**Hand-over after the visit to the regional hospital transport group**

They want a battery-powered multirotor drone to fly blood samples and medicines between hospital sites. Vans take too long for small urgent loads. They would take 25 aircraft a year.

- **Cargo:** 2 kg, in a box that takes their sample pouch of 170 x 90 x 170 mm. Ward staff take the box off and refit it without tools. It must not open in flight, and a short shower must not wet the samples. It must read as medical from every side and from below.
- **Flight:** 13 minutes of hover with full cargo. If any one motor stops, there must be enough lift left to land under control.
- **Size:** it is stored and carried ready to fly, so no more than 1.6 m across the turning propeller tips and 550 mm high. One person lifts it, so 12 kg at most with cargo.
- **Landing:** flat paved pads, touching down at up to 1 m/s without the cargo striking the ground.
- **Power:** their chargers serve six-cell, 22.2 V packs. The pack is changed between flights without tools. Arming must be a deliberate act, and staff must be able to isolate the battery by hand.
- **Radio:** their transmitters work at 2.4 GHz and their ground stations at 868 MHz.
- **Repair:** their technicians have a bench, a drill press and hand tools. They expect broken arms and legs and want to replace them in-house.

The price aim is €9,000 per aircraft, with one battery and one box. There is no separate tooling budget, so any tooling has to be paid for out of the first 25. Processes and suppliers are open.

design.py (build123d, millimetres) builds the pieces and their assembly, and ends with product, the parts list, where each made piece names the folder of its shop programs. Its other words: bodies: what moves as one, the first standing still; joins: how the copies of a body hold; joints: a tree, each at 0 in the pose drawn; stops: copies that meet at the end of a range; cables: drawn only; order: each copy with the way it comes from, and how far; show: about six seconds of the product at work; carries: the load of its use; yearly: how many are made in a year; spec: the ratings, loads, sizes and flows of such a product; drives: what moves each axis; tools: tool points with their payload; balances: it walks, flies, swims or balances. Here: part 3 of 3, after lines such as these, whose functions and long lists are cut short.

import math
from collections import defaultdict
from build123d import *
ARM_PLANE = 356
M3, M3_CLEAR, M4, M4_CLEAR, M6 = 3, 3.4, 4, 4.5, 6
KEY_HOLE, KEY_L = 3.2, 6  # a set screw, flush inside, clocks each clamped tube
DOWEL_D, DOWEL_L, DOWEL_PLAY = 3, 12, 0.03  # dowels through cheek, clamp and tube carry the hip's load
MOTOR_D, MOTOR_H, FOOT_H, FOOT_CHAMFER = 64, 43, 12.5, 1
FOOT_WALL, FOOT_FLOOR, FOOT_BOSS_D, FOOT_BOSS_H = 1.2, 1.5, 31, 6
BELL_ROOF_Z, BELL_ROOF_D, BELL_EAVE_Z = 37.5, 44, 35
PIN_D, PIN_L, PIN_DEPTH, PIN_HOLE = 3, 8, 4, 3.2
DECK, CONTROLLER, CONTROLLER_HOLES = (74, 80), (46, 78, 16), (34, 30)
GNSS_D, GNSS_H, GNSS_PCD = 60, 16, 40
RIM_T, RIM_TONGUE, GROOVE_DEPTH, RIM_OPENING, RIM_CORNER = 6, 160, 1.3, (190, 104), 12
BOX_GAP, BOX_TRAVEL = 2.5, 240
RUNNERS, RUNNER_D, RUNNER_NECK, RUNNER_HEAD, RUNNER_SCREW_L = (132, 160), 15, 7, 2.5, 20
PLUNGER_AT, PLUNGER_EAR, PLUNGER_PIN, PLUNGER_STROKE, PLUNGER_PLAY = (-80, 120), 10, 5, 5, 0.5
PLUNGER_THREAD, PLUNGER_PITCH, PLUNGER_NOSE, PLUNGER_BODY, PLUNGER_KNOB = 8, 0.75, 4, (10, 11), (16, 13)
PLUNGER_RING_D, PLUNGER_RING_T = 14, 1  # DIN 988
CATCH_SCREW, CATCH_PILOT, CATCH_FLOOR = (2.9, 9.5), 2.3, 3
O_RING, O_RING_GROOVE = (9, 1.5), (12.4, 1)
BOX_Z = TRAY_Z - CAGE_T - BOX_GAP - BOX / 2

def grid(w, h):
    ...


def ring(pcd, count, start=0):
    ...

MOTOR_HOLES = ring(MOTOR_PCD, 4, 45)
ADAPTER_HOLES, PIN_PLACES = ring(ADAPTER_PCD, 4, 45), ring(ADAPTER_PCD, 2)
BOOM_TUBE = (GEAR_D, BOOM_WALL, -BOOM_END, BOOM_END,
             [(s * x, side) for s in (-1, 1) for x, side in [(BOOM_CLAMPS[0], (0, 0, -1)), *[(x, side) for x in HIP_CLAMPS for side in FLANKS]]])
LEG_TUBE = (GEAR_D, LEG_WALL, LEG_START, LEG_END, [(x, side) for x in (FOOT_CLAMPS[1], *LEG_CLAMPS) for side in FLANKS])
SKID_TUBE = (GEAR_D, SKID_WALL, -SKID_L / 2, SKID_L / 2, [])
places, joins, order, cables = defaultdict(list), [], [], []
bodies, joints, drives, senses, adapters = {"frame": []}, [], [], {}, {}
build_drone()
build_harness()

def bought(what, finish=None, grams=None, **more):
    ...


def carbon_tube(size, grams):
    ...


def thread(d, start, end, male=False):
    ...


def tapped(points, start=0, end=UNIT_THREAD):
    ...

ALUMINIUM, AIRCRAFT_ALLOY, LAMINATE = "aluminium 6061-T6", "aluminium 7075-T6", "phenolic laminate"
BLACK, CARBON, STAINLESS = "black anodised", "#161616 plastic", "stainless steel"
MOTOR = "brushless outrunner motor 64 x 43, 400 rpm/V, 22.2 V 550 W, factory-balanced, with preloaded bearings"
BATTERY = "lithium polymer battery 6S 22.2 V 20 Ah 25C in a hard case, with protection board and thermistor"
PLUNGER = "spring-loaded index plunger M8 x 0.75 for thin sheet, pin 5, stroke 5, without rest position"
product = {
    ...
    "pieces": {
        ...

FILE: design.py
        "Boom": carbon_tube(BOOM_TUBE, 72),
        "Leg": carbon_tube(LEG_TUBE, 57),
        "Skid": carbon_tube(SKID_TUBE, 38),
        "Motor base": bought(MOTOR, BLACK, 28, material=ALUMINIUM, threads=tapped(MOTOR_HOLES, 0, FOOT_BOSS_H)),
        "Stator": bought(MOTOR, "steel", 50),
        "Winding": bought(MOTOR, "copper", 28),
        "Bell": bought(MOTOR, BLACK, 35, material=AIRCRAFT_ALLOY, threads=tapped(ADAPTER_HOLES, MOTOR_H, BELL_ROOF_Z)),
        "Magnet ring": bought(MOTOR, "steel", 24),
        "Shaft": bought(MOTOR, STAINLESS, 13),
        "Bearing outer ring": bought(MOTOR, "steel", 2),
        "Bearing inner ring": bought(MOTOR, "steel", 0.7),
        "Shim": bought(MOTOR, "steel", 0.1),
        "Clip": bought(MOTOR, "blackened steel", 0.3),
        "Drive pin": bought(f"ISO2338 {PIN_D}x{PIN_L}"),
        "Hip dowel": bought(f"ISO2338 {DOWEL_D}x{DOWEL_L}", STAINLESS),
        "Propeller CCW": bought("carbon propeller 17 x 6.5 inch, anticlockwise, balanced", CARBON, 28),
        "Propeller CW": bought("carbon propeller 17 x 6.5 inch, clockwise, balanced", CARBON, 28),
        "Speed controller": bought("brushless speed controller 6S 40 A, sensorless, waterproof", "black plastic", 30),
        "Phase plug": bought("MR30 plug, three poles, 30 A, in shrink sleeve", "black plastic", 1.2),
        "Supply plug": bought("XT30 plug, two poles, 30 A, in shrink sleeve", "black plastic", 1),
        "Signal plug": bought("JST GH plug with latch", "white plastic", 0.1),
        "Link plug": bought("JST GH plug with latch, twelve poles", "white plastic", 0.2),
        "Slot grommet": bought("rubber edging strip for 1.5 mm sheet, 90 long", "black rubber", 0.7, material="rubber EPDM", flexible=True),
        "Board spacer": bought("nylon spacer M3, 6 x 3", "black plastic", 0.1, material="PA6"),
        "Arm bush": bought("ribbed cable bush for 25 x 1 tube", "black plastic", 0.6, material="PA6"),
        "Tube plug": bought("ribbed end plug for 22 x 1.5 tube", "black plastic", 0.7, material="LDPE"),
        "Boom plug": bought("ribbed end plug for 22 x 2 tube", "black plastic", 0.7, material="LDPE"),
        "Cable tie": bought("cable tie 3.6 x 250", "black plastic", 0.8, material="PA6", flexible=True),
        "Damper": bought("hollow silicone damping ball 14 x 12, 0.4 N/mm", "black rubber", 0.8, material="silicone", flexible=True),
        "Flight controller": bought("flight controller 5 V 2.5 W, two inertial units and barometer", "dark grey plastic", 40, threads=tapped(grid(*CONTROLLER_HOLES))),
        "Satellite unit": bought("satellite receiver with compass 5 V 0.5 W", "black plastic", 35, threads=tapped(ring(GNSS_PCD, 2, 90))),
        "Receiver": bought("radio control receiver 2.4 GHz 5 V 0.5 W", "black plastic", 8),
        "Telemetry radio": bought("telemetry radio 868 MHz 5 V 0.5 W", "black plastic", 10),
        "Regulator": bought("step-down regulator 26 V to 5 V 3 A, fused", "black plastic", 8),
        "Arming button": bought("arming push button with lamp 3.3 V", "red plastic", 2),
        "Battery": bought(BATTERY, "aluminium", 2330),
        "Battery end": bought(BATTERY, "#55585c plastic", 30),
        "Battery bumper": bought(BATTERY, "#1c1d1f plastic", 5),
        "Battery strap": bought("two-part hook-and-loop strap 25 wide, with buckle", "black fabric", 6, material="fabric", flexible=True),
        "Battery socket": bought("QS8-S anti-spark socket, 8 mm contacts, 200 A", "#e0a020 plastic", 16),
        "Main plug": bought("QS8-S plug, 8 mm contacts, 200 A", "#e0a020 plastic", 14),
        "Plunger ring": bought(f"shim ring DIN 988, {PLUNGER_THREAD} x {PLUNGER_RING_D} x {PLUNGER_RING_T}", STAINLESS, 0.8),
        "Plunger body": bought(PLUNGER, STAINLESS, 5, threads=[thread(PLUNGER_THREAD, (0, 0, 0), (0, 0, -PLUNGER_NOSE), male=True)]),
        "Plunger knob": bought(PLUNGER, "black plastic", 5, material="stainless steel 303"),
        "Lid seal": bought("self-adhesive EPDM sponge strip 5 x 4, soft: 10 kPa at 25%", "dark grey foam", 1.5, material="foam"),
        "Catch O-ring": bought("ORING {}x{}".format(*O_RING)),
        "Catch screw": bought("TAPPING {}x{}".format(*CATCH_SCREW), STAINLESS),
        "Tee nut": bought("tee nut M4 for wood", "zinc steel", 1.5, threads=[thread(M4, (0, 0, 1), (0, 0, 0.5 - RIM_T))]),
        "Runner screw": bought(f"ISO7380 M4x{RUNNER_SCREW_L}", STAINLESS),
        "Clamp bolt": bought("ISO4762 M3x45", STAINLESS),
        "Long bolt": bought("ISO4762 M3x55", STAINLESS),
        "Cap screw": bought("ISO4762 M3x10", STAINLESS),
        "Board screw": bought("ISO4762 M3x12", STAINLESS),
        "Grip screw": bought("ISO4762 M3x35", STAINLESS),
        "Hanger bolt": bought("ISO7380 M3x16", STAINLESS),
        "Button screw": bought("ISO7380 M3x8", STAINLESS),
        "Short screw": bought("ISO7380 M3x6", STAINLESS),
        "Key screw": bought(f"ISO4026 M3x{KEY_L}"),
        "Lock nut": bought("ISO10511 M3", STAINLESS),
    },
    "bodies": bodies,
    # Screws in tapped metal take medium thread locker; none is undone to change battery or cargo.
    # Each tube clamp is drawn shut by two bolts through its plates, at 0.5 N m.
    "joins": joins,
    "joints": joints,
    "stops": [{"joint": "box", "at": 0, "between": ["Runner-3", "Tray-1"]}],
    "drives": drives,
    "balances": True,  # it flies
    "tools": [{"on": "Box floor-1", "at": [0, 0, ARM_PLANE + BOX_Z], "payload_kg": 2}],
    "carries": [{"on": ["Box floor-1"], "newtons": 20}],
    # Rails: 22.2 V from the battery (500 A) through the QS8 pair (200 A), 8 AWG silicone leads and the board's shunts. At 10.5 kg, with
    #   leads and cargo, it hovers on 74 A; full thrust, 1.86 times that weight, takes 184 A, and the flight controller holds the total to that;
    #   5 V 3 A twice, from two fused regulators, each fed by the board and each to its own input of the flight controller.
    # Each of the eight motors: its 40 A speed controller on the pod, by three 14 AWG leads and an MR30 plug; no brake, no encoder (sensorless).
    # Each speed controller: 22.2 V by a 16 AWG pair with an XT30 plug (9 A in hover, 23 A peak) and a signal pair with a GH plug, through the arm's bore.
    # Flight controller: one twelve-core lead to the board (eight motor signals, current, voltage, ground); one lead each,
    #   to the satellite unit, the receiver and the telemetry radio (with 5 V) and to the arming button (3.3 V).
    # Stop: the arming button and the transmitter's stop switch cut all eight signals; the main plug isolates the battery.
    "cables": cables,
    # The board gets its leads, their plugs and then a waterproof coating on the bench, and each arm is slid over its own; the order lists only the pieces
    "order": order,
    "show": [{"move": {"plunger": PLUNGER_STROKE}, "seconds": 0.3}, {"move": {"box": BOX_TRAVEL / 2}, "seconds": 0.8},
             {"move": {"box": 0}, "seconds": 0.8}, {"move": {"plunger": 0}, "seconds": 0.3},
             *[{"move": {name: sense * turns * 360 for name, sense in senses.items()}, "seconds": seconds, "steady": True}
               for turns, seconds in ((1, 1), (3, 1), (10, 2.3))]],
    "spec": {"grams": 7100, "volts": 22.2, "watts": 1640, "run_hours": 0.22,
             "loads": [{"on": f"Motor plate-{k}", "newtons": 24, "way": [0, 0, 1]} for k in range(1, 9)]},  # full thrust, 48 N a pod
}
